I visited a rental firm that lends auxiliary equipment to injection moulders. They want a linear take-out robot, the kind the trade calls a sprue picker. It bolts on top of the press's fixed platen, reaches into the open mould from above, draws the part off and lays it down beside the press. Units change press every few weeks, get knocked about and are set up by strangers, so worn drive parts must come off with hand tools.

What they need:
- Strokes: 2000 mm traverse, 500 mm in the mould's opening direction, 1000 mm vertical. A 90 degree wrist, and a 30 mm strip stroke square to the tool face.
- 5 kg at the tool face, tooling and part together. The gripper supplied holds parts up to 0.3 kg.
- At least 1.3, 0.8 and 1.7 m/s on the three strokes. Repeatability ±0.5 mm.
- Arm and gripper must work in a mould opening of 280 mm.
- At most 2.2 m above the platen, 3.1 m long and 280 kg.
- Platen threads: M16, at ±45 mm across and at ±210 and ±336 mm along.
- 400 V three-phase with neutral, 2.6 kW connected. Air at 6 bar.
- The controller has its own cabinet and talks RS-485. The press link follows Euromap 12, and the press must not close on the arm, even if a processor fails.
- After an emergency stop the arm stays up and the part stays held.
- The traverse's end over the press changes with every mould. It needs a solid stop that is set on site.

Halls reach 35 °C, with dust and oil mist. The robot works inside a fence. We expect 150 a year, as a mid-priced product.

**Design reasoning**

**Three bad moments**

I estimate 20 kg for the arm with wrist and payload, 36 kg with the slide, and 80 kg for everything that traverses. Three cases size the robot: the carriage at the free end of its beam, the arm fully out and down, and an axis that overruns at full speed.

**A long beam on a short foot**

The platen's threads suit a foot 740 mm long, but the stroke needs a 2440 mm beam. With the carriage at the nose, 80 kg hangs 1025 mm beyond the pedestal's head. Even a solid aluminium bar of the beam's 150 x 70 outline would sag 0.94 mm (FL³/3EI). So a 100 x 120 x 4 steel tube runs under the beam, to within about 210 mm of that load; over the full 1025 mm it alone would sag about 0.4 mm. Two 100 x 80 posts and a web carry it.

Welding bends this frame. The sole and two seat strips are therefore milled parallel afterwards, and the aluminium beam is screwed down on them. Its top is milled in one set-up, with a rib that lines up one rail and the rack.

With the arm out, 36 kg at 0.69 m over rails 110 mm apart presses on the two front guide blocks with 1.2 kN each. That is little for size 20, rated above 17 kN a block.

**Traverse: a rack, since a screw would whirl**

A 25 mm screw with 20 mm lead must turn at 3900 rpm for 1.3 m/s. At 2.4 m long and clamped at both ends it whirls near 1200 rpm. A rack has no such limit.

A 20-tooth pinion of module 2.5 moves 157 mm a turn. Behind a 5:1 bevel gearbox, a 3000 rpm motor gives 1.57 m/s, and 2.4 x 5 / 0.025 = 480 N before losses. The gearbox's 25 N m allow 1000 N at peak, or 12 m/s² on 80 kg.

The pinion is hobbed and case-hardened. It slides on a keyed shaft and is held by one washer and screw; slots in the gearbox's foot set the mesh. The vertical axis uses the same pinion, so the renter stocks one.

**Demould: a short screw, with its motor left behind**

Over 500 mm a screw works. A rack drive would put another motor and gearbox, about 3.6 kg, on the slide. Instead the motor stands in a hood on the carriage and turns a 16 x 20 ball screw by a 1:1 toothed belt. That gives 1.0 m/s at 3000 rpm, and 1.27 x 2π / 0.02 = 400 N before losses.

With a free tip, the 590 mm screw would whirl near 2000 rpm while the nut is home. A small floating bearing holds the tip, and its bracket reaches into a channel in the push arm, so that the slide can pass round it.

**One arm, without a telescope**

A telescopic arm would be lower, but needs a second guide and a belt. The 2.2 m of headroom make that needless: a single 1475 mm arm tops out just under 2.0 m. It is a 45 mm square extrusion with solid corners for threads. It runs in two blocks 340 mm apart, on a column that a dowelled knee keeps square.

Holding 20 kg takes 196 x 0.025 / 4 = 1.2 N m at the motor. The brake gives 4.5 N m, and no belt lies between it and the arm. At 4:1 the arm reaches 1.96 m/s.

The price is stiffness. Fully down, the arm's foot hangs 1060 mm below the lower block, where 10 N bends the bare tube about 0.3 mm. The steel rail and rack on it help, but settling must be tested.

**A wrist that fits the mould gap**

The wrist needs two positions only, so air does it, without a fourth servo. Swung out, 5 kg centred 60 mm before the tool face asks for 49 x 0.144 = 7.1 N m. A 32 mm cylinder pulls 415 N on a 30 mm lever, which is 12.5 N m. A spring-applied 900 N rod lock adds 27 N m and holds when the air is vented.

The strip cylinder stands beside the flap, so its body lies within the depth that arm and flap take anyway. From the arm's rear dog to the cups the package is 198 mm deep, or 228 mm with the strip stroke out.

**Stops that survive strangers**

Every servo axis ends on hydraulic shock absorbers:
- Traverse: 90 J of motion and 25 J of drive, against 150 J.
- Demould: 32 J against 60 J.
- Vertical: 49 J against 60 J. At 1.95 m/s it would be 58 J, which is thin, so the amplifier holds the arm to 1.75 m/s. That cuts the 45 J of motion in it to 36 J.

The stop for the mould slides in a slot of the beam under three M8 screws. An overrun pushes it with 115 J / 25 mm = 4.6 kN. At a friction of 0.15, each screw must clamp with 10 kN.

**Box, lines and the two safety chains**

The switch box and the vacuum pump hang on one bracket at the beam's far end, clear of the carriage. Three energy chains take the lines to carriage, slide and arm, with bend radii of at least 7.5 cable diameters.

On an emergency stop the amplifiers brake first. After 0.3 s the torque is cut, and the arm's brake loses its supply and shuts. The pump is fed ahead of the contactor. Its valve cannot rely on pilot air, which the stop vents, so a spring holds it open to the pump, and the cups hold on.

The mould-free contact to the press runs through the board's relay in series with contacts held by the arm-up switch or by an area switch on the carriage. A hung processor alone cannot release the press.

**Making 150 a year**

This volume pays for no casting or press tools. Sheet parts are laser-cut and bent, so they have plain bends and welded-in cheeks. The box's sunk back is a flat sheet on a bevelled ring. Most plates of carriage, slide and wrist are milled from aluminium, with pockets open to the cutter and rounded corners. Beam, cross profiles, column and arm are extrusions sawn to length, and in all but the arm slots take most fixings without drilling. Rails, motors, gearboxes, screw, cylinders and switchgear are bought.

**Assembly and service**

Weld, mill and paint the pedestal, then load the beam's slots and screw it down. Rails, rack, carriage and traverse drive follow. The cross arm comes next with its ball screw; the endless belt must go on before the screw's bearings. Then come hood, slide, arm, wrist and gripper, and last the stop, box, pump and lines. Before the arm first runs, its amplifier is set to 1.75 m/s and, for the gripper supplied, to 480 N. Dowel holes for knee and push arm are reamed through both pieces once the screws are tight. For service, the vertical pinion comes out with its gearbox after four screws, once the arm is let down on to its lower stop or propped, as its brake comes away too; for the traverse pinion the hood must come off first. An arm left up and unpropped falls, even when only the motor is taken off, so a yellow plate on the gearbox's outer face, between the screws of both, says so. The belt can be watched through a clear pane.

**Check against the brief**

- Strokes, wrist and strip: met. The full 2000 mm needs the mould stop at the far end.
- 5 kg: met by the drives, and by the wrist with the load centred on the tool face and the strip stroke in. Arm swing is to be tested.
- 0.3 kg part: to be tested. Four cups at 0.6 bar of vacuum pull 37 N; at a friction of 0.5 they hold 18 N, against 0.3 x 850 / 16 = 16 N at the drive's full 850 N, as the arm weighs only about 16 kg with this gripper and part. Cups that hold by friction are usually given a factor of 2, so with this gripper the amplifier limits the arm to 480 N, or 9 N on the part. Oil can cut the friction to 0.2 and the hold to 7 N, so oily parts need larger cups or a lower limit.
- Speeds: met, at 1.5, 1.0 and 1.75 m/s.
- ±0.5 mm: to be tested, with the arm down.
- Mould gap: met, 228 mm.
- Height and length: met, just under 2.0 m and about 2.8 m with the chain's loop.
- Mass: met. I specify 231 kg; a sum of the pieces comes nearer 251 kg, so the first robot gets weighed.
- Platen threads: met, with eight 18 mm holes.
- Supply: 400 V with neutral is met, 2.6 kW isn't shown. 750 + 400 + 1000 + 370 W, and 65 W at 24 V, make 2.6 kW, but motors are rated at the shaft and losses come on top. The draw must be worked out, then capped in the amplifiers or agreed with the buyer. The cylinders are sized for 6 bar.
- Controller and press links: provided for; to be tested with the cabinet and a press.
- Emergency stop: to be tested. By design the brake holds the arm, and the sprung valve keeps the part on its cups.
- Adjustable stop: provided. Its grip is to be tested.
- 35 °C hall: to be tested. 200 W into an estimated 44 m³/h of filtered air warms it by 14 K, to 49 °C, which the switchgear's data sheets must allow. Mats like the outlet's G3 stop coarse dust but not oil mist, so the box needs finer filters or closed cooling.
- Hand tools: to be tested. Pinions and racks are screwed on, but the traverse pinion needs the hood off, and the belt needs the screw's bearings out.
- Price: not costed.

Weak spots still open: the gripper clears the pedestal, and the wrist may swing, only with the slide about 260 mm out, and the controller alone enforces this. A slide switch that blocks both moves without the controller must be added. The racks run open, so the fence is essential, and dust on them calls for regular cleaning.

design.py (build123d, millimetres) builds the pieces and their assembly, and ends with product, the parts list, where each made piece names the folder of its shop programs. Part 1 of 6:

FILE: design.py
"""Linear take-out robot for injection moulding machines: strokes 2000 x 500 x 1000, 90 degree wrist, 30 mm strip stroke.
x runs along the cross arm, y along the beam from its nose, z up from the platen."""

from functools import cache
from itertools import product as combinations
from math import acos, atan2, cos, degrees, hypot, pi, radians, sin, sqrt, tan

from build123d import *


UP, DOWN, FRONT, BACK, FAR, NEAR = (0, 0, 1), (0, 0, -1), (1, 0, 0), (-1, 0, 0), (0, 1, 0), (0, -1, 0)
ON_BASE, FROM_TOP = (Align.CENTER, Align.CENTER, Align.MIN), (Align.CENTER, Align.CENTER, Align.MAX)


def both(size):
    return -size, size


def row(count, pitch, middle=0):
    return [middle + (k - (count - 1) / 2) * pitch for k in range(count)]


def grid(*axes):
    """Every point that the x, y and z values give."""
    return list(combinations(*[a if isinstance(a, (list, tuple)) else [a] for a in axes]))


# ---------------------------------------------------------------- sizes

PITCH = {3: 0.5, 4: 0.7, 5: 0.8, 6: 1, 8: 1.25}
CLEAR = {3: 3.4, 4: 4.5, 5: 5.5, 6: 6.6, 8: 9}
HEAD_ROOM = {4: 8, 5: 10, 6: 11, 8: 15}
SUNK_HEAD = 2.24  # ISO 10642 head, in thread diameters
LEAD_IN = 0.5
PLAY = 0.05
PRESS = 0.02  # a hole that grips an m6 pin is reamed so much under size
CLINCH_HOLE = {4: 5.4, 5: 6.4}  # for self-clinching nuts

# strokes, and how far each axis stands from the start of its stroke
TRAVERSE, DEMOULD, VERTICAL, SWING, STRIP = 2000, 500, 1000, 90, 30
Z_OVER, X_OVER, Y_OVER = 5, 2, 5  # free run from each end of a stroke to its shock absorber
DEMOULD_AT, SWING_AT = 20, 40

# shock absorbers at the ends of the servo axes: thread, stroke, plunger, body, and the lock nut's flats and height
# Each takes its axis at full speed with the drive still pushing: traverse 90 + 25 J, demould 20 + 12 J, vertical 36 + 13 J.
LARGE_ABSORBER, SMALL_ABSORBER, ABSORBER_PITCH = (20, 25, 12, 70, 30, 10), (14, 12, 9, 70, 21, 7), 1.5

# pedestal and support
PEDESTAL_Y = 1560
FOOT_W, FOOT_L, FOOT_T, FOOT_STOCK = 190, 740, 19, 20  # the sole and the seat strips are milled parallel after welding
ANCHOR_D, ANCHORS = 18, grid(both(45), (*both(210), *both(336)), FOOT_T)  # M16, after Euromap 18
POST_W, POST_D, POST_H, POST_Y, TUBE_WALL, TUBE_R, VENT_D = 100, 80, 286, 275, 4, 8, 6
WEB_T, GUSSET_W, WEB_WINDOW, WEB_WINDOW_Z = 6, 50, (125, 50), 40
HEAD_W, HEAD_L, HEAD_T = 150, 750, 12
SUPPORT_W, SUPPORT_H, SUPPORT_L, SUPPORT_Y, CAP_T = 100, 120, 2068, 368, 3
SEAT_W, SEAT_T, SEAT_STOCK, SEAT_L, SEAT_Y, SEAT_X = 45, 8, 10, 2090, 345, 62
SEAT_SCREWS_Y, DRIVER_HOLE = row(7, 325, SEAT_Y + SEAT_L / 2), 12
SUPPORT_Z = FOOT_T + POST_H + HEAD_T
SEAT_Z = SUPPORT_Z + SUPPORT_H

# profiles: a slot is mouth, lip, width, shoulder depth, floor and depth
SLOT_8, SLOT_6 = (8.2, 3, 16, 8.5, 9, 12), (6.2, 2, 11, 6, 6, 8.5)
BEAM_W, BEAM_H, BEAM_L, BEAM_WALL, PROFILE_R = 150, 70, 2440, 3.5, 2
BEAM_GROOVE_Z, BEAM_PORTS, INNER_SLOT_X = 16.5, grid(both(38), 0, both(26)), 21
RIB_H, BEAM_STOCK = 3, 0.5  # the top is milled, with the flanks of a rib that the rear rail and the rack lie against
BEAM_Z = SEAT_Z + SEAT_T + BEAM_H / 2
BEAM_TOP = BEAM_Z + BEAM_H / 2
PROFILE_W, PROFILE_H, SLOT_PITCH, PROFILE_CORE, PROFILE_PORTS = 40, 80, 40, 6.8, grid(both(14), both(34))
BAR_W, BAR_T = 15, 5  # slot bars

# ball guides: HGR rails and HGH blocks of size 20 and 15
RAIL_PITCH = 60
RAIL = {20: dict(h=17.5, screw=5, hole=6, seat=9.5, seat_h=8.5), 15: dict(h=15, screw=4, hole=4.5, seat=7.5, seat_h=5.3)}
BLOCK = {20: dict(w=44, h=30, l=77.5, steel=50.5, holes=(36, 32)), 15: dict(w=34, h=28, l=61.4, steel=39.4, holes=(26, 26))}
BLOCK_THREAD, BLOCK_GAP = 6.5, 4.5
Z_RAIL_X, Z_RAIL_L, Z_RAIL_HOLES, Z_BLOCK_Y = 55, 2430, 41, 82
X_RAIL_X, X_RAIL_L, X_RAIL_HOLES = 340, 710, 12
Y_RAIL_L, Y_RAIL_HOLES = 1475, 25

# racks and pinions
MODULE, PRESSURE, BACKLASH, PINION_TEETH, Z_RACK_TEETH, Y_RACK_TEETH = 2.5, 20, 0.15, 20, 304, 152
RACK_H, FACE, RACK_HOLE, RACK_CLEAR, RACK_SEAT, Z_RACK_HOLES, Y_RACK_HOLES = 24, 20, 9, 6, 5.5, row(20, 120), row(10, 120)
TOOTH_PITCH, PINION_R = pi * MODULE, MODULE * PINION_TEETH / 2
PITCH_LINE = RACK_H - MODULE - RACK_HOLE
PINION_BORE, PINION_L, PINION_HUB, PINION_RECESS, WASHER_D, WASHER_T = 20, 36, 36, (26, 6), 24, 4
PINION_KEY, WRIST_KEY = (6, 28, 6.5, 12.8), (5, 32, 4.5, 9.8)  # DIN 6885: width, length, and from the axis to the floor of the seat and of the keyway
QUENCH_R = 0.5  # inside corners of hardened pieces

# bearings (bore, outside, width, inner ring, outer ring) and their retainer
B688, B7001, B6002 = (8, 16, 5, 10.6, 13.4), (12, 28, 8, 17.1, 22.9), (15, 32, 9, 20.4, 26.6)
RETAINER_D, RETAINER_BORE, RETAINER_T = 48, 25, 3
RETAINER_HOLES = [(20 * cos(radians(a)), 20 * sin(radians(a))) for a in (90, 210, 330)]

# servo motors: flange, pilot, bolt circle, shaft, shaft length, body length, screw
Z_MOTOR, X_MOTOR, Y_MOTOR = (80, 70, 90, 19, 35, 110, 5), (60, 50, 70, 14, 30, 90, 5), (80, 70, 90, 19, 35, 112, 5)
MOTOR_FLANGE_T, RESOLVER_L, BRAKE_L, PLUG_D, PLUG_H, PLUG_L, SHAFT_FLAT, TENSION = 10, 26, 32, 18, 19.5, 30, 1, 3

# HTD 5M belt and pulleys
BELT_PITCH, BELT_W, BELT_T, BELT_CORD = 5, 12, 1.7, 0.57
GROOVE_H, GROOVE_R, GROOVE_FLANK, GROOVE_TIP_R = 2.2, 1.6, 6, 0.5
PULLEY_FACE, PULLEY_RIM, PULLEY_HUB, PULLEY_HUB_D = 14, 2, 11, 28
X_TEETH, X_BELT_SPAN = 24, 125

# nose
NOSE_W, NOSE_H, NOSE_L, NOSE_Z, NOSE_T, NOSE_PLATE_T = 152, 140, 74, 502, 2, 15
NOSE_FLAT, NOSE_TIP, NOSE_SCREW_Z = 28, 38, 42
NOSE_SWITCH, SWITCH_L, BEAM_CABLE_HOLE = (55, 0, 56), 45, (20, 0, 0)
END_SWITCH_L, END_SWITCH_OUT, NOSE_MAGNET, STOP_MAGNET = 30, 6, (10, 3), (15, 8)  # a magnet stays 3 mm or more clear when the absorber is pressed home

# chain tray, end bracket and pump
TRAY_W, TRAY_T, TRAY_Z, TRAY_WALL, TRAY_FLANGE, TRAY_SCREWS = 125, 2, 494, 28, 40, both(300)
TRAY_L, TRAY_LENGTHS = 800, 3
BRACKET_T, BRACKET_R, BRACKET_TOP, BRACKET_BOTTOM, BRACKET_SHELF = 8, 10, 679, 259, 160
BRACKET_NECK, BRACKET_FOOT, BRACKET_STEP = (-125, 19), (-240, -40), (90, 653, 431)
BRACKET_WING, BRACKET_KNEE = (162, 287, 280), 450
BRACKET_STUD = (-80, BRACKET_T, 140)  # for its earth wire
PUMP_X, PUMP_Z, PUMP_W, PUMP_H, PUMP_L, PUMP_MOTOR = -140, 357, 210, 160, 160, (126, 210)
PUMP_FEET = grid(both(70), (60, 135), 0)

# mould stop, which slides in the beam's slot
STOP_Y, STOP_X, STOP_W, STOP_L, STOP_T = 1690, (-12, 95), 40, 100, 20
STOP_COVER_Z, STOP_COVER_T, STOP_COVER_L = (30, 157), 1.5, 90
STOP_H = STOP_COVER_Z[1] - STOP_COVER_T
STOP_CLAMP_Y, STOP_CLAMPS = 62, tuple(row(3, 24))
STOP_BOLTS, STOP_COVER_SCREWS = grid(0, [STOP_CLAMP_Y + y for y in STOP_CLAMPS], STOP_T), grid(both(12), STOP_T / 2, STOP_H)
STOP_SWITCH_Z, STOP_SWITCH_X, STOP_SWITCH_SUNK = 88, both(10), 0.5  # two switches read the carriage's magnet through the aluminium cover
STOP_PLUGS, STOP_PLUG, STOP_CABLE_HOLES = grid((30, 58), 74, STOP_COVER_Z[1]), (20, 22), grid(6, 0, (142, 124))

# the area switch, which reads a magnetic strip in the beam's front slot while the carriage is clear of the mould
AREA_T, AREA_X, AREA_LEG, AREA_TAB, AREA_ARM, AREA_SCREWS = 3, 87, 18, (24, 21), (44, 20), (104, 126)
AREA_SWITCH, AREA_STRIP, AREA_STRIP_Y = (BEAM_W / 2 + 3, -13), (5, 3), (230, 910)

# switch box; its own origin is the middle of its back
BOX_W, BOX_D, BOX_T, BOX_R, BOX_FLOOR_T, BOX_OPENING = 380, 192, 1.5, 3, 6, 345
BOX = Vector(BRACKET_NECK[1] - BOX_W / 2, BEAM_L + BRACKET_T, BRACKET_TOP + BOX_W / 2)
SUNK_W, SUNK_R, SUNK_BEVEL, BACK_RING_W, BACK_RING_T, BACK_RING_HOLES = 280, 20, 5, 292, 6, grid(both(138), 0, both(138))
BOX_BOLTS = grid((70, 165), (40, 130), -BOX_W / 2)
GLANDS = grid(row(5, 26, -116), (135, 165), -BOX_W / 2) + grid(row(3, 26, 86), 172, -BOX_W / 2)
SOCKETS = {"supply": (-120, 62, 80, 43, 32), "machine": (-12, 62, 102, 57, 42)}  # Han 6B and Han 32A: x, y, length, width, screws across
FAN_AT, FAN_W, FAN_H, FAN_D, FAN_SCREWS = (-3, 140), 92, 32, 88, grid(row(2, 82.5), row(2, 82.5), 0)
VENT_W, VENT_PITCH, OUTLET_AT, OUTLET_D = 9, 15, (117.5, 85), 110  # slots in the floor; the outlet lies between the box's bolts, over a window in the end bracket
DOOR_W, DOOR_H, DOOR_D, DOOR_GAP, HINGE, LUG_T, HINGE_PIN = 376, 370, 16, 4, (-179, 206), 4, (5, 10)
LOCK_X, LOCK_HOLE, LOCK_REACH, LOCK_RAMP, DOOR_SWING = 150, 22, 26.5, 3.5, 212
GASKET_W, GASKET_H, DOOR_STUD = 10, 21, (-130, 0, -140)
STOP_BUTTON, AIR_UNIT, AIR_SCREWS = (BOX_W / 2, 80, 22), (BOX_W / 2, 80, -92), grid(0, both(20), 0)
PANEL_W, PANEL_T, PANEL_Y, PANEL_SCREWS = 335, 4, 15, grid(both(158), 0, both(158))
DRIVES_X, FILTER_X, RESISTOR_X, GEAR_Z, GEAR_H, GEAR_FIXING = (-120, -58, 4), 64, 116, 65, 160, 89
EARTH_STUD, EARTH_LUG_L, TOOTHED_T, CABLE_HOLE_D = (-70, 0, -154), 16, 0.7, 12
DIN_X, DIN_Z, DIN_L, DIN_SCREWS = -58, -90, 210, both(90)
DIN_GEAR = {"Breaker": (-134, 54, 82, 68), "Contactor": (-83.5, 45, 78, 82), "Safety relay": (-42.5, 35, 98, 88), "Power supply": (-8, 32, 94, 92), "Terminal row": (27, 36, 56, 46)}
TERMINALS = {"24 V": (-28, -44), "bus": (28, -44), "inputs": (0, 44), "valves": (44, -12), "machine": (-44, 24), "nose": (44, 10), "mould stop": (44, 28)}
TERMINAL_H, BOARD_CORNER = 10, 2
BOARD_X, BOARD_Z, BOARD_W, BOARD_H, BOARD_T, BOARD_POST, BOARD_HOLES = 105, -92, 104, 104, 1.6, 12, grid(both(47), both(47))

# carriage and cross arm
CROSS_Y, CROSS_W, CROSS_L, CROSS_REAR, END_T = 1000, 245, 1170, -393, 10
CARRIAGE_L, CARRIAGE_T, CARRIAGE_NOTCH, CARRIAGE_BOLT_X = 204, 25, 82, 88
CARRIAGE_BAY, KEEL_X, KEEL_H, LEDGE_X, LEDGE_W, LEDGE_H = (69, 104), (BLOCK[20]["w"] / 2 - Z_RAIL_X, 30), 5, (-94, 70), 6, 5  # the rear blocks lie against the keel, and the profiles against the ledges
Z_ABSORBER, Z_ABSORBER_OUT, X_ABSORBER_Y = (12, -15), 12, -32
CROSS_BOTTOM = BEAM_TOP + BLOCK[20]["h"] + CARRIAGE_T
CROSS_Z, CROSS_TOP, PROFILE_Y = CROSS_BOTTOM + PROFILE_H / 2, CROSS_BOTTOM + PROFILE_H, (CROSS_W - PROFILE_W) / 2
Z_PINION = (PITCH_LINE + PINION_R - INNER_SLOT_X, 18)
GEARBOX_W, GEARBOX_AXIS, GEARBOX_NECK, GEARBOX_FOOT, GEARBOX_HOLE, PINION_LIFT = 76, 42, 82, (106, 90, 8), 58, 1.5
GEARBOX_SCREWS, Z_RATIO, Y_RATIO = grid(both(45), both(37), 0), 5, 4
WARNING_PLATE = (34, 56, 1)  # small enough to be read between the cables that pass before it

# demould drive
SCREW_Y, SCREW_D, SCREW_LEAD, SCREW_L, JOURNAL_L, X_BELT_X = -55, 16, 20, 590, 176, -249
TIP_STEP, TIP_L, TIP_BRACKET, TIP_TONGUE, TIP_FLOAT = (10.5, 2), 7, (20, 6, 60), 22, 1
NUT_X, NUT_D, NUT_L, FLANGE_D, FLANGE_T, FLANGE_HOLES = -192, 28, 50, 48, 10, grid(both(13.5), both(13.5))
BEARING_TUBE_L, BEARING_TUBE_BORE, SPIGOT, TUBE_SCREWS, SLEEVE_D = 118, 22, (26, 3), grid(both(13), both(13)), 17
PUSH_HEAD, PUSH_EDGE, PUSH_CHANNEL, PUSH_R, PUSH_FOOT = 20, 13, 30, 8, (-100, -30)
PUSH_SCREWS, PUSH_DOWELS, SLIDE_DOWEL = grid((-90, -40), (-60, -41), 0), grid((-78, -52), -50, 0), (6, 20)
NIP = 0.3  # the screw's bearings stand so far out of their tube, so that the retainer clamps them
X_MOTOR_X, X_PLATE_W, X_PLATE_H, X_PLATE_T, X_PLATE_SCREWS = -225, 70, 116, 10, both(20)

# hood; its own origin lies under the middle of its front wall
HOOD = Vector(-40, CROSS_Y, CROSS_TOP)
HOOD_L, HOOD_H, HOOD_SLOPE, HOOD_T, HOOD_BASE_T, LID_T, LIP_L, LID_FLANGE = 282, 234, 62, 3, 4, 2, 32, 26
HOOD_WINDOW, HOOD_WINDOW_AT = (92, 140), (-61, 147)
HOOD_SCREWS, LID_SCREWS = grid((-250, -22), both(PROFILE_Y), HOOD_BASE_T), grid((-138, -22), 0, HOOD_H - 15)
HOOD_NOTCH, TONGUE_L = (-166, -28, 64), 46
HOOD_PLUGS, HOOD_PLUG = grid(-20, -CROSS_W / 2, row(3, 13, 187)), (12, 14)
SLOPE_L = HOOD_H / sin(radians(HOOD_SLOPE))
PANE_T, PANE_SCREWS = 2, grid((22, SLOPE_L - 20), both(95), 0)
DISTRIBUTOR_X, DISTRIBUTOR_Z, DISTRIBUTOR_SCREWS = -96, 90, both(45)
VALVES, VALVE_SCREWS = (-208, PROFILE_Y - 50), grid(0, both(50), 0)
ROOF_Y, ROOF_TRAY_X, ROOF_TRAY_W, ROOF_TRAY_H, ROOF_TRAY_T = -83, (-360, -12), 74, 16, 2
HOSE_COVER_X, HOSE_COVER_H, HOSE_COVER_R, PRINT_WALL, HOSE_COVER_SCREWS = (-100, 85), 44, 30, 2.5, grid(-35, both(27), 0)

# energy chains: width, height, link pitch, and a bend radius of at least 7.5 times the thickest cable
Z_CHAIN, X_CHAIN, Y_CHAIN = (90, 35, 45, 60), (55, 30, 33, 60), (66, 35, 40, 55)
CHAIN_SIDE, CHAIN_BAR, CHAIN_END = 5, 3, 30
Z_CHAIN_X, Z_CHAIN_START, Z_CHAIN_BEND, X_CHAIN_Y, X_CHAIN_TOP, Y_CHAIN_RISE = -124, 1090, 397, 123.5, 1190, 60
X_CHAIN_START, X_CHAIN_END, Y_CHAIN_START, Y_CHAIN_BEND, Y_CHAIN_END = 845, 825, -145, -305, 1790
LINK_PLATE_T, CHAIN_SPACER = 4, 28  # with the spacer the vertical chain is 1580 long, of which the arm, up and fully out, takes 1560

# slide; its own origin is where the column's axis passes the top of the slide plate
SLIDE_T, SLIDE_X, SLIDE_NOTCH, X_BLOCKS = 12, (-110, 65), (-26, 45), (-77, 32)
SLIDE = Vector(130, CROSS_Y, CROSS_TOP + BLOCK[15]["h"] + SLIDE_T)
COLUMN_Z, COLUMN_L, COLUMN_BOLTS, COLUMN_CORE, END_CAP_T, END_CAP_PEG = -190, 759, (18, 92), 9, 4, 8
SIDE_PLATE, SIDE_PLATE_AT, SIDE_PLATE_SCREWS = (42, 66, 4), (7, 308), both(23)
KNEE_L, KNEE_W, KNEE_H, KNEE_T, KNEE_RIB = 58, 64, 120, 14, 12
KNEE_BOLTS, KNEE_SCREWS, KNEE_DOWELS = grid(-PROFILE_W / 2, both(SLOT_PITCH / 2), (36, 106)), grid((-69, -50), both(SLOT_PITCH / 2), 0), grid((-64, -36), 0, 0)
CHEEK_T, CHEEK_X, CHEEK_H, CHEEK_SCREWS = 20, (-24, 28), 110, grid((-14, 17), -53, 0)
GUIDE_W, GUIDE_T, GUIDE_L, Y_BLOCKS, GUIDE_SCREWS = 60, 10, 430, (-140, 200), (-90, 22, 135)
ARM_W, ARM_WALL, ARM_BOSS, ARM_HOLE, ARM_L, ARM_CAP_T = 45, 3, 11, 16, 1475, 4
ARM = Vector(SLIDE.X + PROFILE_W / 2 + GUIDE_T + BLOCK[20]["h"] + ARM_W / 2, CROSS_Y, SLIDE.Z - 200)
Y_RACK_X, Y_RACK_Z = ARM_W / 2 - RACK_HOLE, 717
Y_PINION = (ARM.X + Y_RACK_X - PITCH_LINE - PINION_R - SLIDE.X, 65)
DRIVE_T, DRIVE_X, DRIVE_H, DRIVE_RELIEF, DRIVE_LEG, DRIVE_SCREWS = 30, (-24, 106), 120, (25, 5), (74, 66), grid(-14, 57, 0)
LEG_ABSORBER = (57.5, -52)
BUFFER_AT, BUFFER_BLOCK, BUFFER_SCREWS = (45, 35), (28, 16, 12), grid((38, 52), 61, 0)
ARM_SWITCH_Z, ARM_SWITCH_REACH, LEAD_HOLE = 152, 55, 6  # in the guide plate: near, arm up; far, the limit for both ends
FLAG_WASHER, FLAG_LEAD = (6.4, 17, 3), 3  # a flag is the head of a screw on a washer
SIDE_W, SIDE_T, SIDE_L, SIDE_X, SIDE_SCREWS = 34, 3, 114, 48, grid(both(9), PROFILE_Y, 0)
TAB_W, TAB_L, TAB_OUT, TAB_X, TAB_SCREWS = 22, 78, 4, -99, grid(-2, (99, 113), 0)
UPRIGHT_X, UPRIGHT_HEEL, UPRIGHT_T, UPRIGHT_SCREWS = -14, -86, 4, grid((-77, -50), PROFILE_Y, 0)  # with the slide pressed home the chain's legs are still two bend radii apart
JUNCTION = (35, 55, 30, 40)

# arm fittings, by height above the arm's foot
DOG_Z, DOG_H, DOG_T, DOG_REACH, DOG_SCREWS = (105, 1383), 50, 19, 25, grid(both(ARM_HOLE), 0, both(16))
ARM_FLAG_Y, ARM_FLAG_WASHER = 17, (5.3, 10, 1)  # low enough to pass under the guide blocks
SPLITTER, SPLITTER_Z = (22, 16, 66), 245
SPLITTER_SCREWS = grid(ARM_HOLE, -ARM_W / 2, [SPLITTER_Z + z for z in both(24)])
ARM_WINDOWS, ARM_WINDOW = ((NEAR, 325), (FRONT, 1225), (FRONT, 275)), (20, 50)
CLEVIS, CLEVIS_BASE, CLEVIS_SCREWS, CLEVIS_LUG, EYE_W, PIN_D = (48.5, 217), (6, 52), grid(0, both(ARM_HOLE), both(19)), (8, 22), 16, 10

# wrist; its own origin is the pivot, and the flap is drawn with the tool facing down
WRIST = ARM + Vector(7.5, 0, -40)
FORK_X, FORK_WEB, FORK_R, FORK_BEVEL, FLAP_W, FLAP_HUB, CRANK_R, CRANK_W = (-30, 16), (28, 40), 25, 14, 44, 15, 45, 10
SHAFT_D, RING_D, RING_T = 15, 20, 3.5
FORK_W = FLAP_W + 2 * RING_T + 2 * B6002[2]
PAD_X, LEG_X, LEG_Z, LEG_KNEE, LEG_SLOT, LEG_SLOT_AT = -82, -38, -58, -20, (12, 32), (-61, -34)
CAM_R, CAM_FACE, CAM_T, CAM_Y, DAMPER_X, CROSS_PIN = 36, 14, 12, 40, 26, (5, 28)
DAMPER_BLOCK, DAMPER_SCREWS, DAMPER_DOWELS, DAMPER_DOWEL = (72, 22, 14), grid((-8, 3), 0, 33), grid((-16, 11), 0, 33), (5, 30)
DAMPER_ADAPTER = (13, 11)
SWING_BORE, SWING_BARREL, ROD_LOCK_L = 32, (34, 177), 30

# strip unit: a ball guide on the flap's back, and an air cylinder beside it
STRIP_RAIL_L, STRIP_RAIL_HOLES, STRIP_RAIL_Z, STRIP_BLOCK_Z = 96, 2, -22, -7
STRIP_AT, STRIP_BORE, STRIP_ROD, STRIP_PISTON = (-93, -36), 20, 10, (46, 60)
STRIP_BARREL, STRIP_CAP, STRIP_NOSE, STRIP_NUT = (22, 78), (27, 14), (20, 1.5), (26, 8)
CYLINDER_FOOT_T, CYLINDER_FOOT_SCREWS = 6, grid((-74, -46), -12, LEG_Z)
STRIP_SLIDE_T, STRIP_SLIDE_FOOT, STRIP_SLIDE_HEAD, STRIP_SLIDE_SCREWS = 12, (76, 48), (40, 88), both(12)  # widths, and heights above the tool plate

# tool plate and gripper; their own origin is the middle of the tool face
TOOL_X, TOOL_Z, TOOL_L, TOOL_W, TOOL_T, TOOL_SEAT = -85, -84, 80, 90, 10, 5.5
TOOL_HOLES, TOOL_DOWELS, VACUUM_HOLE, VACUUM_HOLE_D = grid(both(25), both(25), 0), [(25, 0, 0), (-12, 10, 0)], (-8, 32, 0), 7
GRIPPER_X, GRIPPER_W, GRIPPER_H, GRIPPER_T, TUBE_PLUG_T, MANIFOLD_X = (-252, 40), 80, 30, 3, 8, 5
CUP_X, CUP_Z, CUP_OUT, CUP_DROP, CUP_D, CUP_H = (-77, -239), -23, 9, 28, 16, 8

# places that follow from the sizes
CARRIAGE = Vector(0, CROSS_Y, CROSS_BOTTOM)
Z_DRIVE = CARRIAGE + Vector(*Z_PINION, 0)
SCREW_AXIS = Vector(0, CROSS_Y + SCREW_Y, CROSS_Z)
X_MOTOR_AXIS = SCREW_AXIS + Vector(X_MOTOR_X, 0, X_BELT_SPAN)
DRIVE_FACE = PROFILE_H / 2 + DRIVE_T
Y_DRIVE = SLIDE + Vector(Y_PINION[0], DRIVE_FACE, Y_PINION[1])
Z_REACH, Y_REACH = CROSS_BOTTOM - BEAM_TOP - PINION_LIFT, DRIVE_FACE - ARM_W / 2 - 1  # from a gearbox's foot to its pinion's end
WRIST_SHAFT_D, WRIST_SHAFT_END = SHAFT_D - 0.01, NIP - FORK_W / 2  # g6; the end washer clamps bearings, rings and flap against the collar
CRANK = (CRANK_R * cos(radians(SWING / 2)), -CRANK_R * sin(radians(SWING / 2)))
FLAP = Pos(WRIST) * Rot(0, -SWING_AT, 0)
TOOL = FLAP * Pos(TOOL_X, 0, TOOL_Z)
CLEVIS_PIN, CRANK_PIN = ARM + Vector(CLEVIS[0], 0, CLEVIS[1]), (FLAP * Pos(CRANK[0], 0, CRANK[1])).position
STOP = Vector(INNER_SLOT_X, STOP_Y, BEAM_TOP)
NOSE = Vector(0, 0, NOSE_Z)
BUMPER_Y = CROSS_W / 2 + Z_ABSORBER_OUT + LARGE_ABSORBER[1]
TRAVERSE_AT, STOP_AT = CROSS_Y - BUMPER_Y, STOP_Y - STOP_COVER_T - CROSS_Y - BUMPER_Y
Z_RANGE, X_RANGE = (-TRAVERSE_AT, TRAVERSE + 2 * Z_OVER - TRAVERSE_AT), (-DEMOULD_AT, DEMOULD + 2 * X_OVER - DEMOULD_AT)
Y_RANGE, C_RANGE = (-VERTICAL - Y_OVER, Y_OVER), (-SWING_AT, SWING - SWING_AT)
ARM_FLAGS = [(-ARM_W / 2, side * ARM_FLAG_Y, SLIDE.Z + ARM_SWITCH_Z - ARM.Z - at) for side, at in ((-1, 0), (1, Y_RANGE[1] + FLAG_LEAD), (1, Y_RANGE[0] - FLAG_LEAD))]


# ---------------------------------------------------------------- features

def facing(points, way, origin=(0, 0, 0), across=None):
    """Places at these points whose z axis points that way."""
    return [Plane(origin=Vector(origin) + Vector(p), x_dir=across, z_dir=way).location for p in points]


def moved(points, x=0, y=0, z=0):
    return [(p[0] + x, p[1] + y, p[2] + z) for p in points]


def slab(x, y, z, mode=Mode.ADD):
    with Locations((min(x), min(y), min(z))):
        Box(abs(x[1] - x[0]), abs(y[1] - y[0]), abs(z[1] - z[0]), align=(Align.MIN,) * 3, mode=mode)


def boss(points, way, d, length, mode=Mode.ADD):
    with Locations(*facing(points, way)):
        Cylinder(d / 2, length, align=ON_BASE, mode=mode)


def drill(points, way, d, depth):
    boss(points, way, d, depth, Mode.SUBTRACT)


def sink(points, way, d, mouth):
    """A 90 degree countersink or lead-in."""
    with Locations(*facing(points, way)):
        Cone(mouth / 2, d / 2, (mouth - d) / 2, align=ON_BASE, mode=Mode.SUBTRACT)


def seat(points, way, d, depth):
    """A bore with a lead-in."""
    drill(points, way, d, depth)
    sink(points, way, d, d + 2 * LEAD_IN)


def tap(points, way, d, depth, pitch=None):
    """A blind thread over its core hole."""
    pitch = pitch or PITCH[d]
    drill(points, way, d, depth)
    drill(points, way, round(d - pitch, 1), depth + 3 * pitch)


def tight(d):
    return round(d - PRESS, 2)


def dowel_hole(points, way, d, depth):
    """Reamed, over its drilled hole."""
    drill(points, way, d, depth)
    drill(points, way, d - 0.2, depth + 2)


def counterbore(points, way, d, depth, through):
    drill(points, way, CLEAR[d], through)
    drill(points, way, HEAD_ROOM[d], depth)


def countersink(points, way, d, through):
    drill(points, way, CLEAR[d], through)
    sink(points, way, CLEAR[d], SUNK_HEAD * d)


def outline(points, radius=0):
    with BuildSketch() as sketch:
        Polygon(*points, align=None)
        if radius:
            fillet(sketch.vertices(), radius)
    face = sketch.sketch.face()
    return face if face.normal_at().Z > 0 else -face


def bent(points, t, r):
    """The section of sheet that lies to the left of this line, bent with inner radius r."""
    line = [Vector(p) for p in points]
    ways = [(b - a).normalized() for a, b in zip(line, line[1:])]
    lefts = [Vector(-w.Y, w.X) for w in ways]
    other = [p + (a + b) * (t / (1 + a.dot(b))) for p, a, b in zip(line, lefts[:1] + lefts, lefts + lefts[-1:])]
    with BuildSketch() as sketch:
        add(outline([(p.X, p.Y) for p in line + other[::-1]]))
        for k in range(1, len(line) - 1):
            turns_left = ways[k - 1].cross(ways[k]).Z > 0
            for corner, radius in ((line[k], r + t * turns_left), (other[k], r + t * (not turns_left))):
                fillet(sketch.vertices().sort_by_distance(corner)[0], radius)
    return sketch.sketch


def prism(section, axis, span, mode=Mode.ADD):
    """Extrudes a section along X (drawn in y, z), Y (drawn in x, z) or Z."""
    plane = {"X": Plane.YZ.offset(min(span)), "Y": Plane.XZ.offset(-max(span)), "Z": Plane.XY.offset(min(span))}[axis]
    extrude(plane * section, abs(span[1] - span[0]), dir=plane.z_dir, mode=mode)


def oblong(w, h, r, at=(0, 0)):
    with BuildSketch() as sketch:
        with Locations(at):
            RectangleRounded(w, h, r) if 2 * r < min(w, h) else SlotOverall(max(w, h), min(w, h), rotation=90 * (h > w))
    return sketch.sketch


def turned(points):
    """Revolves an outline of (radius, z) about z."""
    revolve(Plane.XZ * outline(points), Axis.Z)


def hull(r1, r2, span):
    """The outline round two circles on the x axis, the first at the origin."""
    a = acos((r1 - r2) / span)
    p, q = (r1 * cos(a), r1 * sin(a)), (span + r2 * cos(a), r2 * sin(a))
    with BuildSketch() as sketch:
        with BuildLine():
            ThreePointArc(p, (-r1, 0), (p[0], -p[1]))
            Line((p[0], -p[1]), (q[0], -q[1]))
            ThreePointArc((q[0], -q[1]), (span + r2, 0), q)
            Line(q, p)
        make_face()
    return sketch.sketch


def tangent(r, point, side):
    """Where a line from this point touches a circle about the origin."""
    a = atan2(point[1], point[0]) + side * acos(r / hypot(*point))
    return r * cos(a), r * sin(a)


def t_slot(size):
    """A slot that opens toward +y at the origin."""
    mouth, lip, width, shoulder, floor, depth = size
    half = [(mouth / 2, 1), (mouth / 2, -lip), (width / 2, -lip), (width / 2, -shoulder), (floor / 2, -depth)]
    return outline(half + [(-x, y) for x, y in half[::-1]])


def square_holes(bolt_circle):
    return grid(both(bolt_circle / sqrt(8)), both(bolt_circle / sqrt(8)))


def pulley_d(teeth):
    return round(teeth * BELT_PITCH / pi - 2 * BELT_CORD, 1)


# ---------------------------------------------------------------- pedestal and support, one weldment

def make_foot():
    with BuildPart() as foot:
        prism(oblong(FOOT_W, FOOT_L, 5), "Z", (0, FOOT_T))
        drill(ANCHORS, DOWN, ANCHOR_D, FOOT_T)
        drill(grid(0, both(POST_Y), FOOT_T), DOWN, ANCHOR_D, FOOT_T)  # vents the posts
    return foot.part


def hollow_section(w, h):
    with BuildSketch() as section:
        RectangleRounded(w, h, TUBE_R)
        RectangleRounded(w - 2 * TUBE_WALL, h - 2 * TUBE_WALL, TUBE_R - TUBE_WALL, mode=Mode.SUBTRACT)
    return section.sketch


def make_post():
    with BuildPart() as post:
        prism(hollow_section(POST_W, POST_D), "Z", (0, POST_H))
    return post.part


def make_web():
    with BuildPart() as web:
        with BuildSketch(Plane.YZ):
            Rectangle(2 * POST_Y - POST_D, POST_H, align=(Align.CENTER, Align.MIN))
            add(oblong(*WEB_WINDOW, 12, (0, WEB_WINDOW_Z)), mode=Mode.SUBTRACT)
        extrude(amount=WEB_T / 2, both=True)
    return web.part


def make_gusset():
    with BuildPart() as gusset:
        Box(WEB_T, GUSSET_W, POST_H, align=ON_BASE)
    return gusset.part


def make_pedestal_head():
    with BuildPart() as head:
        prism(oblong(HEAD_W, HEAD_L, 5), "Z", (0, HEAD_T))
        drill(grid(both(SEAT_X), [y - PEDESTAL_Y for y in SEAT_SCREWS_Y if abs(y - PEDESTAL_Y) < HEAD_L / 2], 0), UP, DRIVER_HOLE, HEAD_T)
    return head.part


def make_support():
    with BuildPart() as support:
        prism(hollow_section(SUPPORT_W, SUPPORT_H), "Y", (0, SUPPORT_L))
        drill([(0, 40, -SUPPORT_H / 2)], UP, VENT_D, TUBE_WALL)
    return support.part


def make_support_cap():
    with BuildPart() as cap:
        prism(oblong(SUPPORT_W, SUPPORT_H, TUBE_R), "Y", (0, CAP_T))
    return cap.part


def make_seat_strip():
    """Lies along y with its holes on x = 0; the other one is turned end for end."""
    with BuildPart() as strip:
        slab((BEAM_W / 2 - SEAT_X - SEAT_W, BEAM_W / 2 - SEAT_X), both(SEAT_L / 2), (0, SEAT_T))
        drill(grid(0, [y - SEAT_Y - SEAT_L / 2 for y in SEAT_SCREWS_Y], SEAT_T), DOWN, CLEAR[8], SEAT_T)
    return strip.part


# ---------------------------------------------------------------- beam, racks and guides

RIB_X = (10 - Z_RAIL_X, -INNER_SLOT_X - RACK_HOLE)


def beam_section(stock=0):
    w, h, thick = BEAM_W / 2, BEAM_H / 2, SLOT_8[5] + 3
    with BuildSketch() as section:
        RectangleRounded(BEAM_W, BEAM_H, PROFILE_R)
        for left, right, top in ((PROFILE_R - w, w - PROFILE_R, h + stock), (RIB_X[0] - stock, RIB_X[1] + stock, h + RIB_H)):
            add(outline([(left, 0), (right, 0), (right, top), (left, top)]))
        with Locations(*[(x, h) for x in (*both(Z_RAIL_X), *both(INNER_SLOT_X))], *[Pos(x, -h) * Rot(Z=180) for x in both(SEAT_X)]):
            add(t_slot(SLOT_8), mode=Mode.SUBTRACT)
        with Locations(*[Pos(side * w, z) * Rot(Z=-90 * side) for side in both(1) for z in both(BEAM_GROOVE_Z)]):
            add(t_slot(SLOT_6), mode=Mode.SUBTRACT)
        with Locations(*[(x, z) for x, _, z in BEAM_PORTS]):
            Circle(PROFILE_CORE / 2, mode=Mode.SUBTRACT)
        inner, web = w - SLOT_6[5] - 3, 31  # chambers
        middle = [(web, BEAM_WALL - h), (web, h - thick), (10, h - thick), (10, h - BEAM_WALL)]
        add(outline(middle + [(-x, z) for x, z in middle[::-1]], 2), mode=Mode.SUBTRACT)
        for side in both(1):
            chamber = [(web + 3, thick - h), (inner, thick - h), (inner, -8), (w - BEAM_WALL, -8), (w - BEAM_WALL, 8), (inner, 8), (inner, h - thick), (web + 3, h - thick)]
            add(outline([(side * x, z) for x, z in chamber], 2), mode=Mode.SUBTRACT)
    return section.sketch


def make_beam():
    with BuildPart() as beam:
        prism(beam_section(), "Y", (0, BEAM_L))
        drill(BEAM_PORTS, FAR, 8, 20)
        drill(moved(BEAM_PORTS, y=BEAM_L), NEAR, 8, 20)
    return beam.part


def slot_bar(length, holes, d):
    with BuildPart() as bar:
        Box(length, BAR_W, BAR_T, align=FROM_TOP)
        drill(grid(holes, 0, 0), DOWN, d, BAR_T)
    return bar.part


def make_traverse_slot_bar():
    return slot_bar(Z_RAIL_L, row(Z_RAIL_HOLES, RAIL_PITCH), 5)


def make_rack_slot_bar():
    return slot_bar(Z_RACK_HOLES[-1] - Z_RACK_HOLES[0] + 30, Z_RACK_HOLES, 5)


def make_cross_slot_bar():
    return slot_bar(X_RAIL_L, row(X_RAIL_HOLES, RAIL_PITCH), 4)


def rack(count, holes):
    """Along x with its holes on the axis and its teeth toward +y; it ends in half gaps."""
    end = count * TOOTH_PITCH / 2
    tip, root, flank = PITCH_LINE + MODULE, PITCH_LINE - 1.25 * MODULE, tan(radians(PRESSURE))
    at_tip, at_root = TOOTH_PITCH / 4 - MODULE * flank, TOOTH_PITCH / 4 + 1.25 * MODULE * flank
    teeth = [p for x in row(count, TOOTH_PITCH) for p in ((x - at_root, root), (x - at_tip, tip), (x + at_tip, tip), (x + at_root, root))]
    with BuildPart() as bar:
        prism(outline([(-end, -RACK_HOLE), (-end, root), *teeth, (end, root), (end, -RACK_HOLE)]), "Z", (0, FACE))
        drill(grid(holes, 0, FACE), DOWN, RACK_CLEAR, FACE)
        drill(grid(holes, 0, FACE), DOWN, HEAD_ROOM[5], RACK_SEAT)
    return bar.part


def make_traverse_rack():
    return rack(Z_RACK_TEETH, Z_RACK_HOLES)


def make_arm_rack():
    return rack(Y_RACK_TEETH, Y_RACK_HOLES)


def keyway(key):
    return oblong(key[3] + 2, key[0], QUENCH_R, (key[3] / 2 - 1, 0))


def key_seat(key, z):
    """In the +x side of a shaft along z."""
    prism(oblong(key[0], key[1], key[0], (0, z)), "X", (key[2], key[3]), Mode.SUBTRACT)


def make_pinion():
    """A tooth and the keyway point along +x; the end washer lies in the recess at z = 0."""
    base, root, tip = PINION_R * cos(radians(PRESSURE)), PINION_R - 1.25 * MODULE, PINION_R + MODULE
    involute = lambda r: tan(acos(base / r)) - acos(base / r)
    half = lambda r: (TOOTH_PITCH / 2 - BACKLASH) / (2 * PINION_R) + involute(PINION_R) - involute(max(r, base))
    polar = lambda r, a: (r * cos(a), r * sin(a))
    radii, step = [base + (tip - base) * (k / 5) ** 1.5 for k in range(6)], 2 * pi / PINION_TEETH
    with BuildPart() as pinion:
        with BuildSketch():
            with BuildLine():
                for a in [k * step for k in range(PINION_TEETH)]:
                    for side in both(1):
                        Line(polar(root, a + side * half(root)), polar(base, a + side * half(base)))
                        Spline([polar(r, a + side * half(r)) for r in radii])
                    ThreePointArc(polar(tip, a - half(tip)), polar(tip, a), polar(tip, a + half(tip)))
                    ThreePointArc(polar(root, a + half(root)), polar(root, a + step / 2), polar(root, a + step - half(root)))
            make_face()
        extrude(amount=FACE)
        Cylinder(PINION_HUB / 2, PINION_L, align=ON_BASE)
        fillet(pinion.edges().filter_by(GeomType.CIRCLE).filter_by(lambda e: e.radius == PINION_HUB / 2).sort_by(Axis.Z)[0], QUENCH_R)
        seat([(0, 0, PINION_L)], DOWN, PINION_BORE, PINION_L)
        drill([(0, 0, 0)], UP, *PINION_RECESS)
        fillet(pinion.edges().filter_by(GeomType.CIRCLE).filter_by(lambda e: e.radius == PINION_RECESS[0] / 2).sort_by(Axis.Z)[-1], QUENCH_R)
        prism(keyway(PINION_KEY), "Z", (PINION_RECESS[1], PINION_L), Mode.SUBTRACT)
    return pinion.part


def ring(bore, outside, length, lead_in=0):
    with BuildPart() as part:
        Cylinder(outside / 2, length, align=ON_BASE)
        Hole(bore / 2)
        if lead_in:
            chamfer(part.edges().filter_by(GeomType.CIRCLE), lead_in)
    return part.part


def make_end_washer():
    with BuildPart() as washer:
        Cylinder(WASHER_D / 2, WASHER_T, align=ON_BASE)
        countersink([(0, 0, WASHER_T)], DOWN, 6, WASHER_T)
    return washer.part


def make_spacer_ring():
    return ring(SHAFT_D + 0.2, RING_D, RING_T)


def make_retainer():
    with BuildPart() as retainer:
        Cylinder(RETAINER_D / 2, RETAINER_T, align=ON_BASE)
        Hole(RETAINER_BORE / 2)
        countersink([(x, y, RETAINER_T) for x, y in RETAINER_HOLES], DOWN, 3, RETAINER_T)
    return retainer.part


def rail_section(size, play=0):
    w, h = size / 2 + play, RAIL[size]["h"] + play
    half = [(w, 0), (w, h - 11), (w - 2.5, h - 8.5), (w - 2.5, h - 6.5), (w, h - 4), (w, h - 1), (w - 1, h)]
    return outline(half + [(-y, z) for y, z in half[::-1]])


@cache
def make_rail(size, length, count):
    spec, holes = RAIL[size], grid(row(count, RAIL_PITCH), 0, RAIL[size]["h"])
    with BuildPart() as rail:
        prism(rail_section(size), "X", both(length / 2))
        drill(holes, DOWN, spec["hole"], spec["h"])
        drill(holes, DOWN, spec["seat"], spec["seat_h"])
    return rail.part


def block_holes(size):
    return grid(both(BLOCK[size]["holes"][0] / 2), both(BLOCK[size]["holes"][1] / 2), BLOCK[size]["h"])


@cache
def make_guide_block(size):
    spec = BLOCK[size]
    with BuildPart() as block:
        slab(both(spec["steel"] / 2), both(spec["w"] / 2), (BLOCK_GAP, spec["h"]))
        slab(both(spec["l"] / 2), both(spec["w"] / 2 - 0.5), (BLOCK_GAP, spec["h"] - 1))  # ball returns and wipers
        prism(rail_section(size, PLAY), "X", both(spec["l"]), Mode.SUBTRACT)
        drill(block_holes(size), DOWN, RAIL[size]["screw"], BLOCK_THREAD)
    return block.part


# ---------------------------------------------------------------- ends of the beam, tray and mould stop

NOSE_LINE = [(0, NOSE_H / 2), (-NOSE_FLAT, NOSE_H / 2), (-NOSE_L, NOSE_TIP / 2), (-NOSE_L, -NOSE_TIP / 2), (-NOSE_FLAT, -NOSE_H / 2), (0, -NOSE_H / 2)]
NOSE_SCREWS = grid(0, -NOSE_PLATE_T / 2, both(NOSE_SCREW_Z))


def make_nose_plate():
    w = NOSE_W / 2 - NOSE_T
    with BuildPart() as plate:
        slab(both(w), (-NOSE_PLATE_T, 0), both(NOSE_H / 2 - NOSE_T - 0.5))
        drill(moved(BEAM_PORTS, z=BEAM_Z - NOSE_Z), NEAR, CLEAR[8], NOSE_PLATE_T)
        drill([NOSE_SWITCH], NEAR, 8, NOSE_PLATE_T)
        drill(moved([BEAM_CABLE_HOLE], z=BEAM_Z - NOSE_Z), NEAR, CABLE_HOLE_D, NOSE_PLATE_T)
        for side in both(1):
            tap(moved(NOSE_SCREWS, x=side * w), (-side, 0, 0), 4, 9)
    return plate.part


def make_nose_cover():
    with BuildPart() as cover:
        prism(bent(NOSE_LINE, NOSE_T, NOSE_T), "X", both(NOSE_W / 2 - NOSE_T))
    return cover.part


def make_nose_cheek():
    with BuildPart() as cheek:
        with BuildSketch(Plane.YZ) as sketch:
            add(outline(NOSE_LINE))
            fillet(sketch.vertices().filter_by(lambda v: v.X < 0), 2 * NOSE_T)
        extrude(amount=NOSE_T / 2, both=True)
        drill(moved(NOSE_SCREWS, x=-NOSE_T), FRONT, CLEAR[4], 2 * NOSE_T)
    return cheek.part


def chain_screws(size):
    """Across the end link of a chain."""
    return both(size[0] / 2 - CHAIN_SIDE - 7)


TRAY = Vector(-BEAM_W / 2, BEAM_L / 2 - 10, TRAY_Z)
TRAYS = [TRAY + (0, y, 0) for y in row(TRAY_LENGTHS, TRAY_L)]
TRAY_HOLES = grid(0, TRAY_SCREWS, BEAM_Z - BEAM_GROOVE_Z - TRAY_Z)
TRAY_CHAIN_HOLES = grid([Z_CHAIN_X - TRAY.X + x for x in chain_screws(Z_CHAIN)], Z_CHAIN_START - CHAIN_END / 2 - TRAY.Y, 0)


def make_chain_tray():
    """The lengths are alike; the chain is screwed to the middle one."""
    with BuildPart() as tray:
        prism(bent([(0, -TRAY_FLANGE), (0, 0), (TRAY_T - TRAY_W, 0), (TRAY_T - TRAY_W, TRAY_WALL)], TRAY_T, TRAY_T), "Y", both(TRAY_L / 2))
        drill(TRAY_HOLES, BACK, CLEAR[5], TRAY_T)
        drill(TRAY_CHAIN_HOLES, DOWN, CLEAR[4], TRAY_T)
    return tray.part


BRACKET = Vector(0, BEAM_L, BEAM_Z)


def make_end_bracket():
    """Closes the beam; its upper flange carries the box and its lower one the pump."""
    (left, right), (heel, toe), (step_x, step_z, wing_z), (wing_x, tip_z, hem_z) = BRACKET_NECK, BRACKET_FOOT, BRACKET_STEP, BRACKET_WING
    top, bottom = BRACKET_TOP - BEAM_Z, BRACKET_BOTTOM - BEAM_Z
    face = [(left, BRACKET_TOP), (left, BRACKET_KNEE), (heel, BRACKET_KNEE), (heel, BRACKET_BOTTOM), (toe, BRACKET_BOTTOM), (toe, hem_z), (wing_x, hem_z),
            (wing_x, tip_z), (step_x, wing_z), (step_x, step_z), (right, step_z), (right, BRACKET_TOP)]
    with BuildPart() as bracket:
        prism(bent([(BRACKET_SHELF, top), (0, top), (0, bottom), (BRACKET_SHELF, bottom)], BRACKET_T, BRACKET_R), "X", (heel, wing_x))
        prism(outline([(x, z - BEAM_Z) for x, z in face]), "Y", (0, BRACKET_SHELF), Mode.INTERSECT)
        drill(BEAM_PORTS, FAR, CLEAR[8], BRACKET_T)
        drill([BEAM_CABLE_HOLE, *STOP_CABLE_HOLES], FAR, CABLE_HOLE_D, BRACKET_T)
        drill([BRACKET_STUD], NEAR, 4, BRACKET_T)
        drill([(PUMP_X, 0, PUMP_Z - BEAM_Z)], FAR, PUMP_MOTOR[0] + 6, BRACKET_T)
        drill(moved(BOX_BOLTS, *(BOX - BRACKET)), DOWN, CLEAR[6], BRACKET_T)
        drill([BOX - BRACKET + (*OUTLET_AT, -BOX_W / 2)], DOWN, OUTLET_D, BRACKET_T)  # lets the box's cooling air out
        drill(moved(PUMP_FEET, PUMP_X, 0, bottom), UP, CLEAR[6], BRACKET_T)
    return bracket.part


STOP_SWITCHES = grid(STOP_SWITCH_X, 0, STOP_SWITCH_Z)


def make_stop_base():
    """Its origin lies on the slot, under the face that meets the carriage."""
    with BuildPart() as base:
        with BuildSketch(Plane.YZ) as side:
            add(outline([(0, 0), (STOP_L, 0), (STOP_L, STOP_T), (STOP_T, STOP_T), (STOP_T, STOP_H), (0, STOP_H)]))
            fillet(side.vertices().sort_by_distance((STOP_T, STOP_T, 0))[0], 8)
            fillet(side.vertices().sort_by_distance((0, STOP_H, 0))[0], 2 * STOP_COVER_T)  # clears the cover's bend
        extrude(amount=STOP_W / 2, both=True)
        drill(STOP_BOLTS, DOWN, CLEAR[8], STOP_T)
        drill(STOP_SWITCHES, FAR, 8, STOP_T)
        tap(STOP_COVER_SCREWS, DOWN, 5, 12)
    return base.part


STOP_SIDES = [x - INNER_SLOT_X for x in STOP_X]


def make_stop_cheek():
    (low, top), t = STOP_COVER_Z, STOP_COVER_T
    with BuildPart() as cheek:
        with BuildSketch(Plane.YZ) as sketch:
            add(outline([(STOP_COVER_L, top), (-t, top), (-t, low), (STOP_COVER_L, low)]))
            fillet(sketch.vertices().sort_by_distance((-t, top, 0))[0], 2 * t)
        extrude(amount=t / 2, both=True)
    return cheek.part

def make_stop_cover():
    """Open at the back, where the key reaches the clamp screws."""
    (left, right), (low, top), t = STOP_SIDES, STOP_COVER_Z, STOP_COVER_T
    with BuildPart() as cover:
        prism(bent([(STOP_COVER_L, top), (-t, top), (-t, low)], t, t), "X", (left + t, right - t))
        drill(STOP_COVER_SCREWS, UP, CLEAR[5], t)
        drill(STOP_PLUGS, DOWN, 12.5, t)
    return cover.part


# ---------------------------------------------------------------- switch box

def make_box_shell():
    w = BOX_W / 2
    with BuildPart() as shell:
        prism(bent([(w, -w), (w, w), (-w, w)], BOX_T, BOX_R), "Y", (0, BOX_D))
        drill([STOP_BUTTON], BACK, 22.5, BOX_T)
        drill(moved(AIR_SCREWS, *AIR_UNIT), BACK, CLEAR[5], BOX_T)
    return shell.part


def make_box_side():
    """Welded in, as a second bend would not clear the brake's ram"""
    with BuildPart() as side:
        slab((-BOX_W / 2, BOX_T - BOX_W / 2), (0, BOX_D), (-BOX_W / 2, BOX_W / 2 - BOX_T))
    return side.part


def box_end():
    w = BOX_W / 2 - BOX_T
    with BuildSketch() as sketch:
        add(outline([(-w, -BOX_W / 2), (w, -BOX_W / 2), (w, w), (-w, w)]))
        fillet(sketch.vertices().sort_by_distance((w, w, 0))[0], BOX_R)
    return sketch.sketch


def make_box_back():
    """Its sunk panel is built up from a bevelled ring and a flat sheet, as so few boxes don't pay for a press die"""
    with BuildPart() as back:
        prism(box_end(), "Y", (0, BOX_T))
        prism(oblong(SUNK_W, SUNK_W, SUNK_R), "Y", (0, BOX_T), Mode.SUBTRACT)
        drill(PANEL_SCREWS, FAR, 7.1, BOX_T)
    return back.part


def make_back_ring():
    """Its bevelled side lies on the inside of the back, at y = 0."""
    inset = SUNK_BEVEL + 1
    with BuildPart() as frame:
        prism(oblong(BACK_RING_W, BACK_RING_W, 5), "Y", (0, BACK_RING_T))
        prism(oblong(SUNK_W - 2 * inset, SUNK_W - 2 * inset, SUNK_R - inset), "Y", (0, BACK_RING_T), Mode.SUBTRACT)
        chamfer(frame.faces().sort_by(Axis.Y)[0].inner_wires()[0].edges(), SUNK_BEVEL)
        drill(BACK_RING_HOLES, FAR, CLEAR[5], BACK_RING_T)  # it is screwed down here to be bevelled
    return frame.part


def make_back_panel():
    with BuildPart() as panel:
        prism(oblong(BACK_RING_W - 6, BACK_RING_W - 6, 3), "Y", (0, BOX_T))
    return panel.part


def make_box_frame():
    with BuildPart() as frame:
        prism(box_end(), "Y", (-BOX_T, 0))
        prism(oblong(BOX_OPENING, BOX_OPENING, 5), "Y", (-BOX_T, 0), Mode.SUBTRACT)
    return frame.part


def socket_screws(w, across):
    return grid(both(w / 2 - 5), both(across / 2), 0)


def make_box_floor():
    with BuildPart() as floor:
        slab(both(BOX_W / 2 - BOX_T), (BOX_T, BOX_D - BOX_T), (0, BOX_FLOOR_T))
        drill(moved(BOX_BOLTS, z=BOX_W / 2), UP, 6, BOX_FLOOR_T)
        drill(moved(GLANDS, z=BOX_W / 2), UP, 16, BOX_FLOOR_T)
        for x, y, w, l, across in SOCKETS.values():
            prism(oblong(w - 24, l - 14, 2, (x, y)), "Z", (0, BOX_FLOOR_T), Mode.SUBTRACT)
            drill(moved(socket_screws(w, across), x, y), UP, 4, BOX_FLOOR_T)
        drill(moved(FAN_SCREWS, *FAN_AT), UP, 4, BOX_FLOOR_T)
        for (x, y), d in ((FAN_AT, FAN_D), (OUTLET_AT, OUTLET_D)):
            for off in row(round(d / VENT_PITCH), VENT_PITCH):
                prism(oblong(VENT_W, round(sqrt(d ** 2 - 4 * off ** 2)), VENT_W, (x + off, y)), "Z", (0, BOX_FLOOR_T), Mode.SUBTRACT)
    return floor.part


def make_hinge_lug():
    with BuildPart() as lug:
        with BuildSketch() as sketch:
            add(outline([(-9, BOX_D - HINGE[1]), (9, BOX_D - HINGE[1]), (9, 8), (-9, 8)]))
            fillet(sketch.vertices().group_by(Axis.Y)[-1], 6)
        extrude(amount=LUG_T)
        Hole(tight(HINGE_PIN[0]) / 2)
    return lug.part


def make_door():
    """Its origin is the middle of its outer face."""
    w, h, corner = DOOR_W / 2, DOOR_H / 2, 2 * BOX_T + 0.5
    with BuildPart() as door:
        prism(bent([(w, -DOOR_D), (w, 0), (-w, 0), (-w, -DOOR_D)], BOX_T, BOX_T), "Z", both(h - corner))
        prism(bent([(-DOOR_D, -h), (0, -h), (0, h), (-DOOR_D, h)], BOX_T, BOX_T), "X", both(w - corner))
        drill([(LOCK_X, 0, 0)], NEAR, LOCK_HOLE + 0.5, BOX_T)
        drill([DOOR_STUD], NEAR, 4, BOX_T)
        for side in both(1):
            drill([(HINGE[0], HINGE[1] - DOOR.Y + BOX.Y, side * h)], (0, 0, -side), HINGE_PIN[0] + 0.3, BOX_T)
    return door.part


DOOR = BOX + Vector(0, BOX_D + DOOR_GAP + DOOR_D, 0)
PANEL = BOX + Vector(0, PANEL_Y + PANEL_T, 0)
GEAR_SCREWS = grid((*DRIVES_X, FILTER_X, RESISTOR_X), 0, (GEAR_Z - GEAR_FIXING, GEAR_Z + GEAR_FIXING))
DIN_HOLES = grid([DIN_X + x for x in DIN_SCREWS], 0, DIN_Z)
BOARD_POSTS = [(BOARD_X + x, 0, BOARD_Z + z) for x, z in BOARD_HOLES]


def make_mounting_panel():
    with BuildPart() as panel:
        prism(oblong(PANEL_W, PANEL_W, 4), "Y", (-PANEL_T, 0))
        drill(PANEL_SCREWS, NEAR, CLEAR[5], PANEL_T)
        drill(GEAR_SCREWS + DIN_HOLES + [EARTH_STUD], NEAR, 4, PANEL_T)
        drill(BOARD_POSTS, NEAR, 4.2, PANEL_T)
    return panel.part


def make_io_board():
    with BuildPart() as board:
        prism(oblong(BOARD_W, BOARD_H, BOARD_CORNER), "Z", (0, BOARD_T))
        drill([(x, y, 0) for x, y in BOARD_HOLES], UP, 3.2, BOARD_T)
    return board.part


# ---------------------------------------------------------------- carriage and cross arm

Z_BLOCKS = grid(both(Z_RAIL_X), both(Z_BLOCK_Y), 0)
Z_BLOCK_SCREWS = [(x + v, y + u, 0) for x, y, _ in Z_BLOCKS for u, v, _ in block_holes(20)]
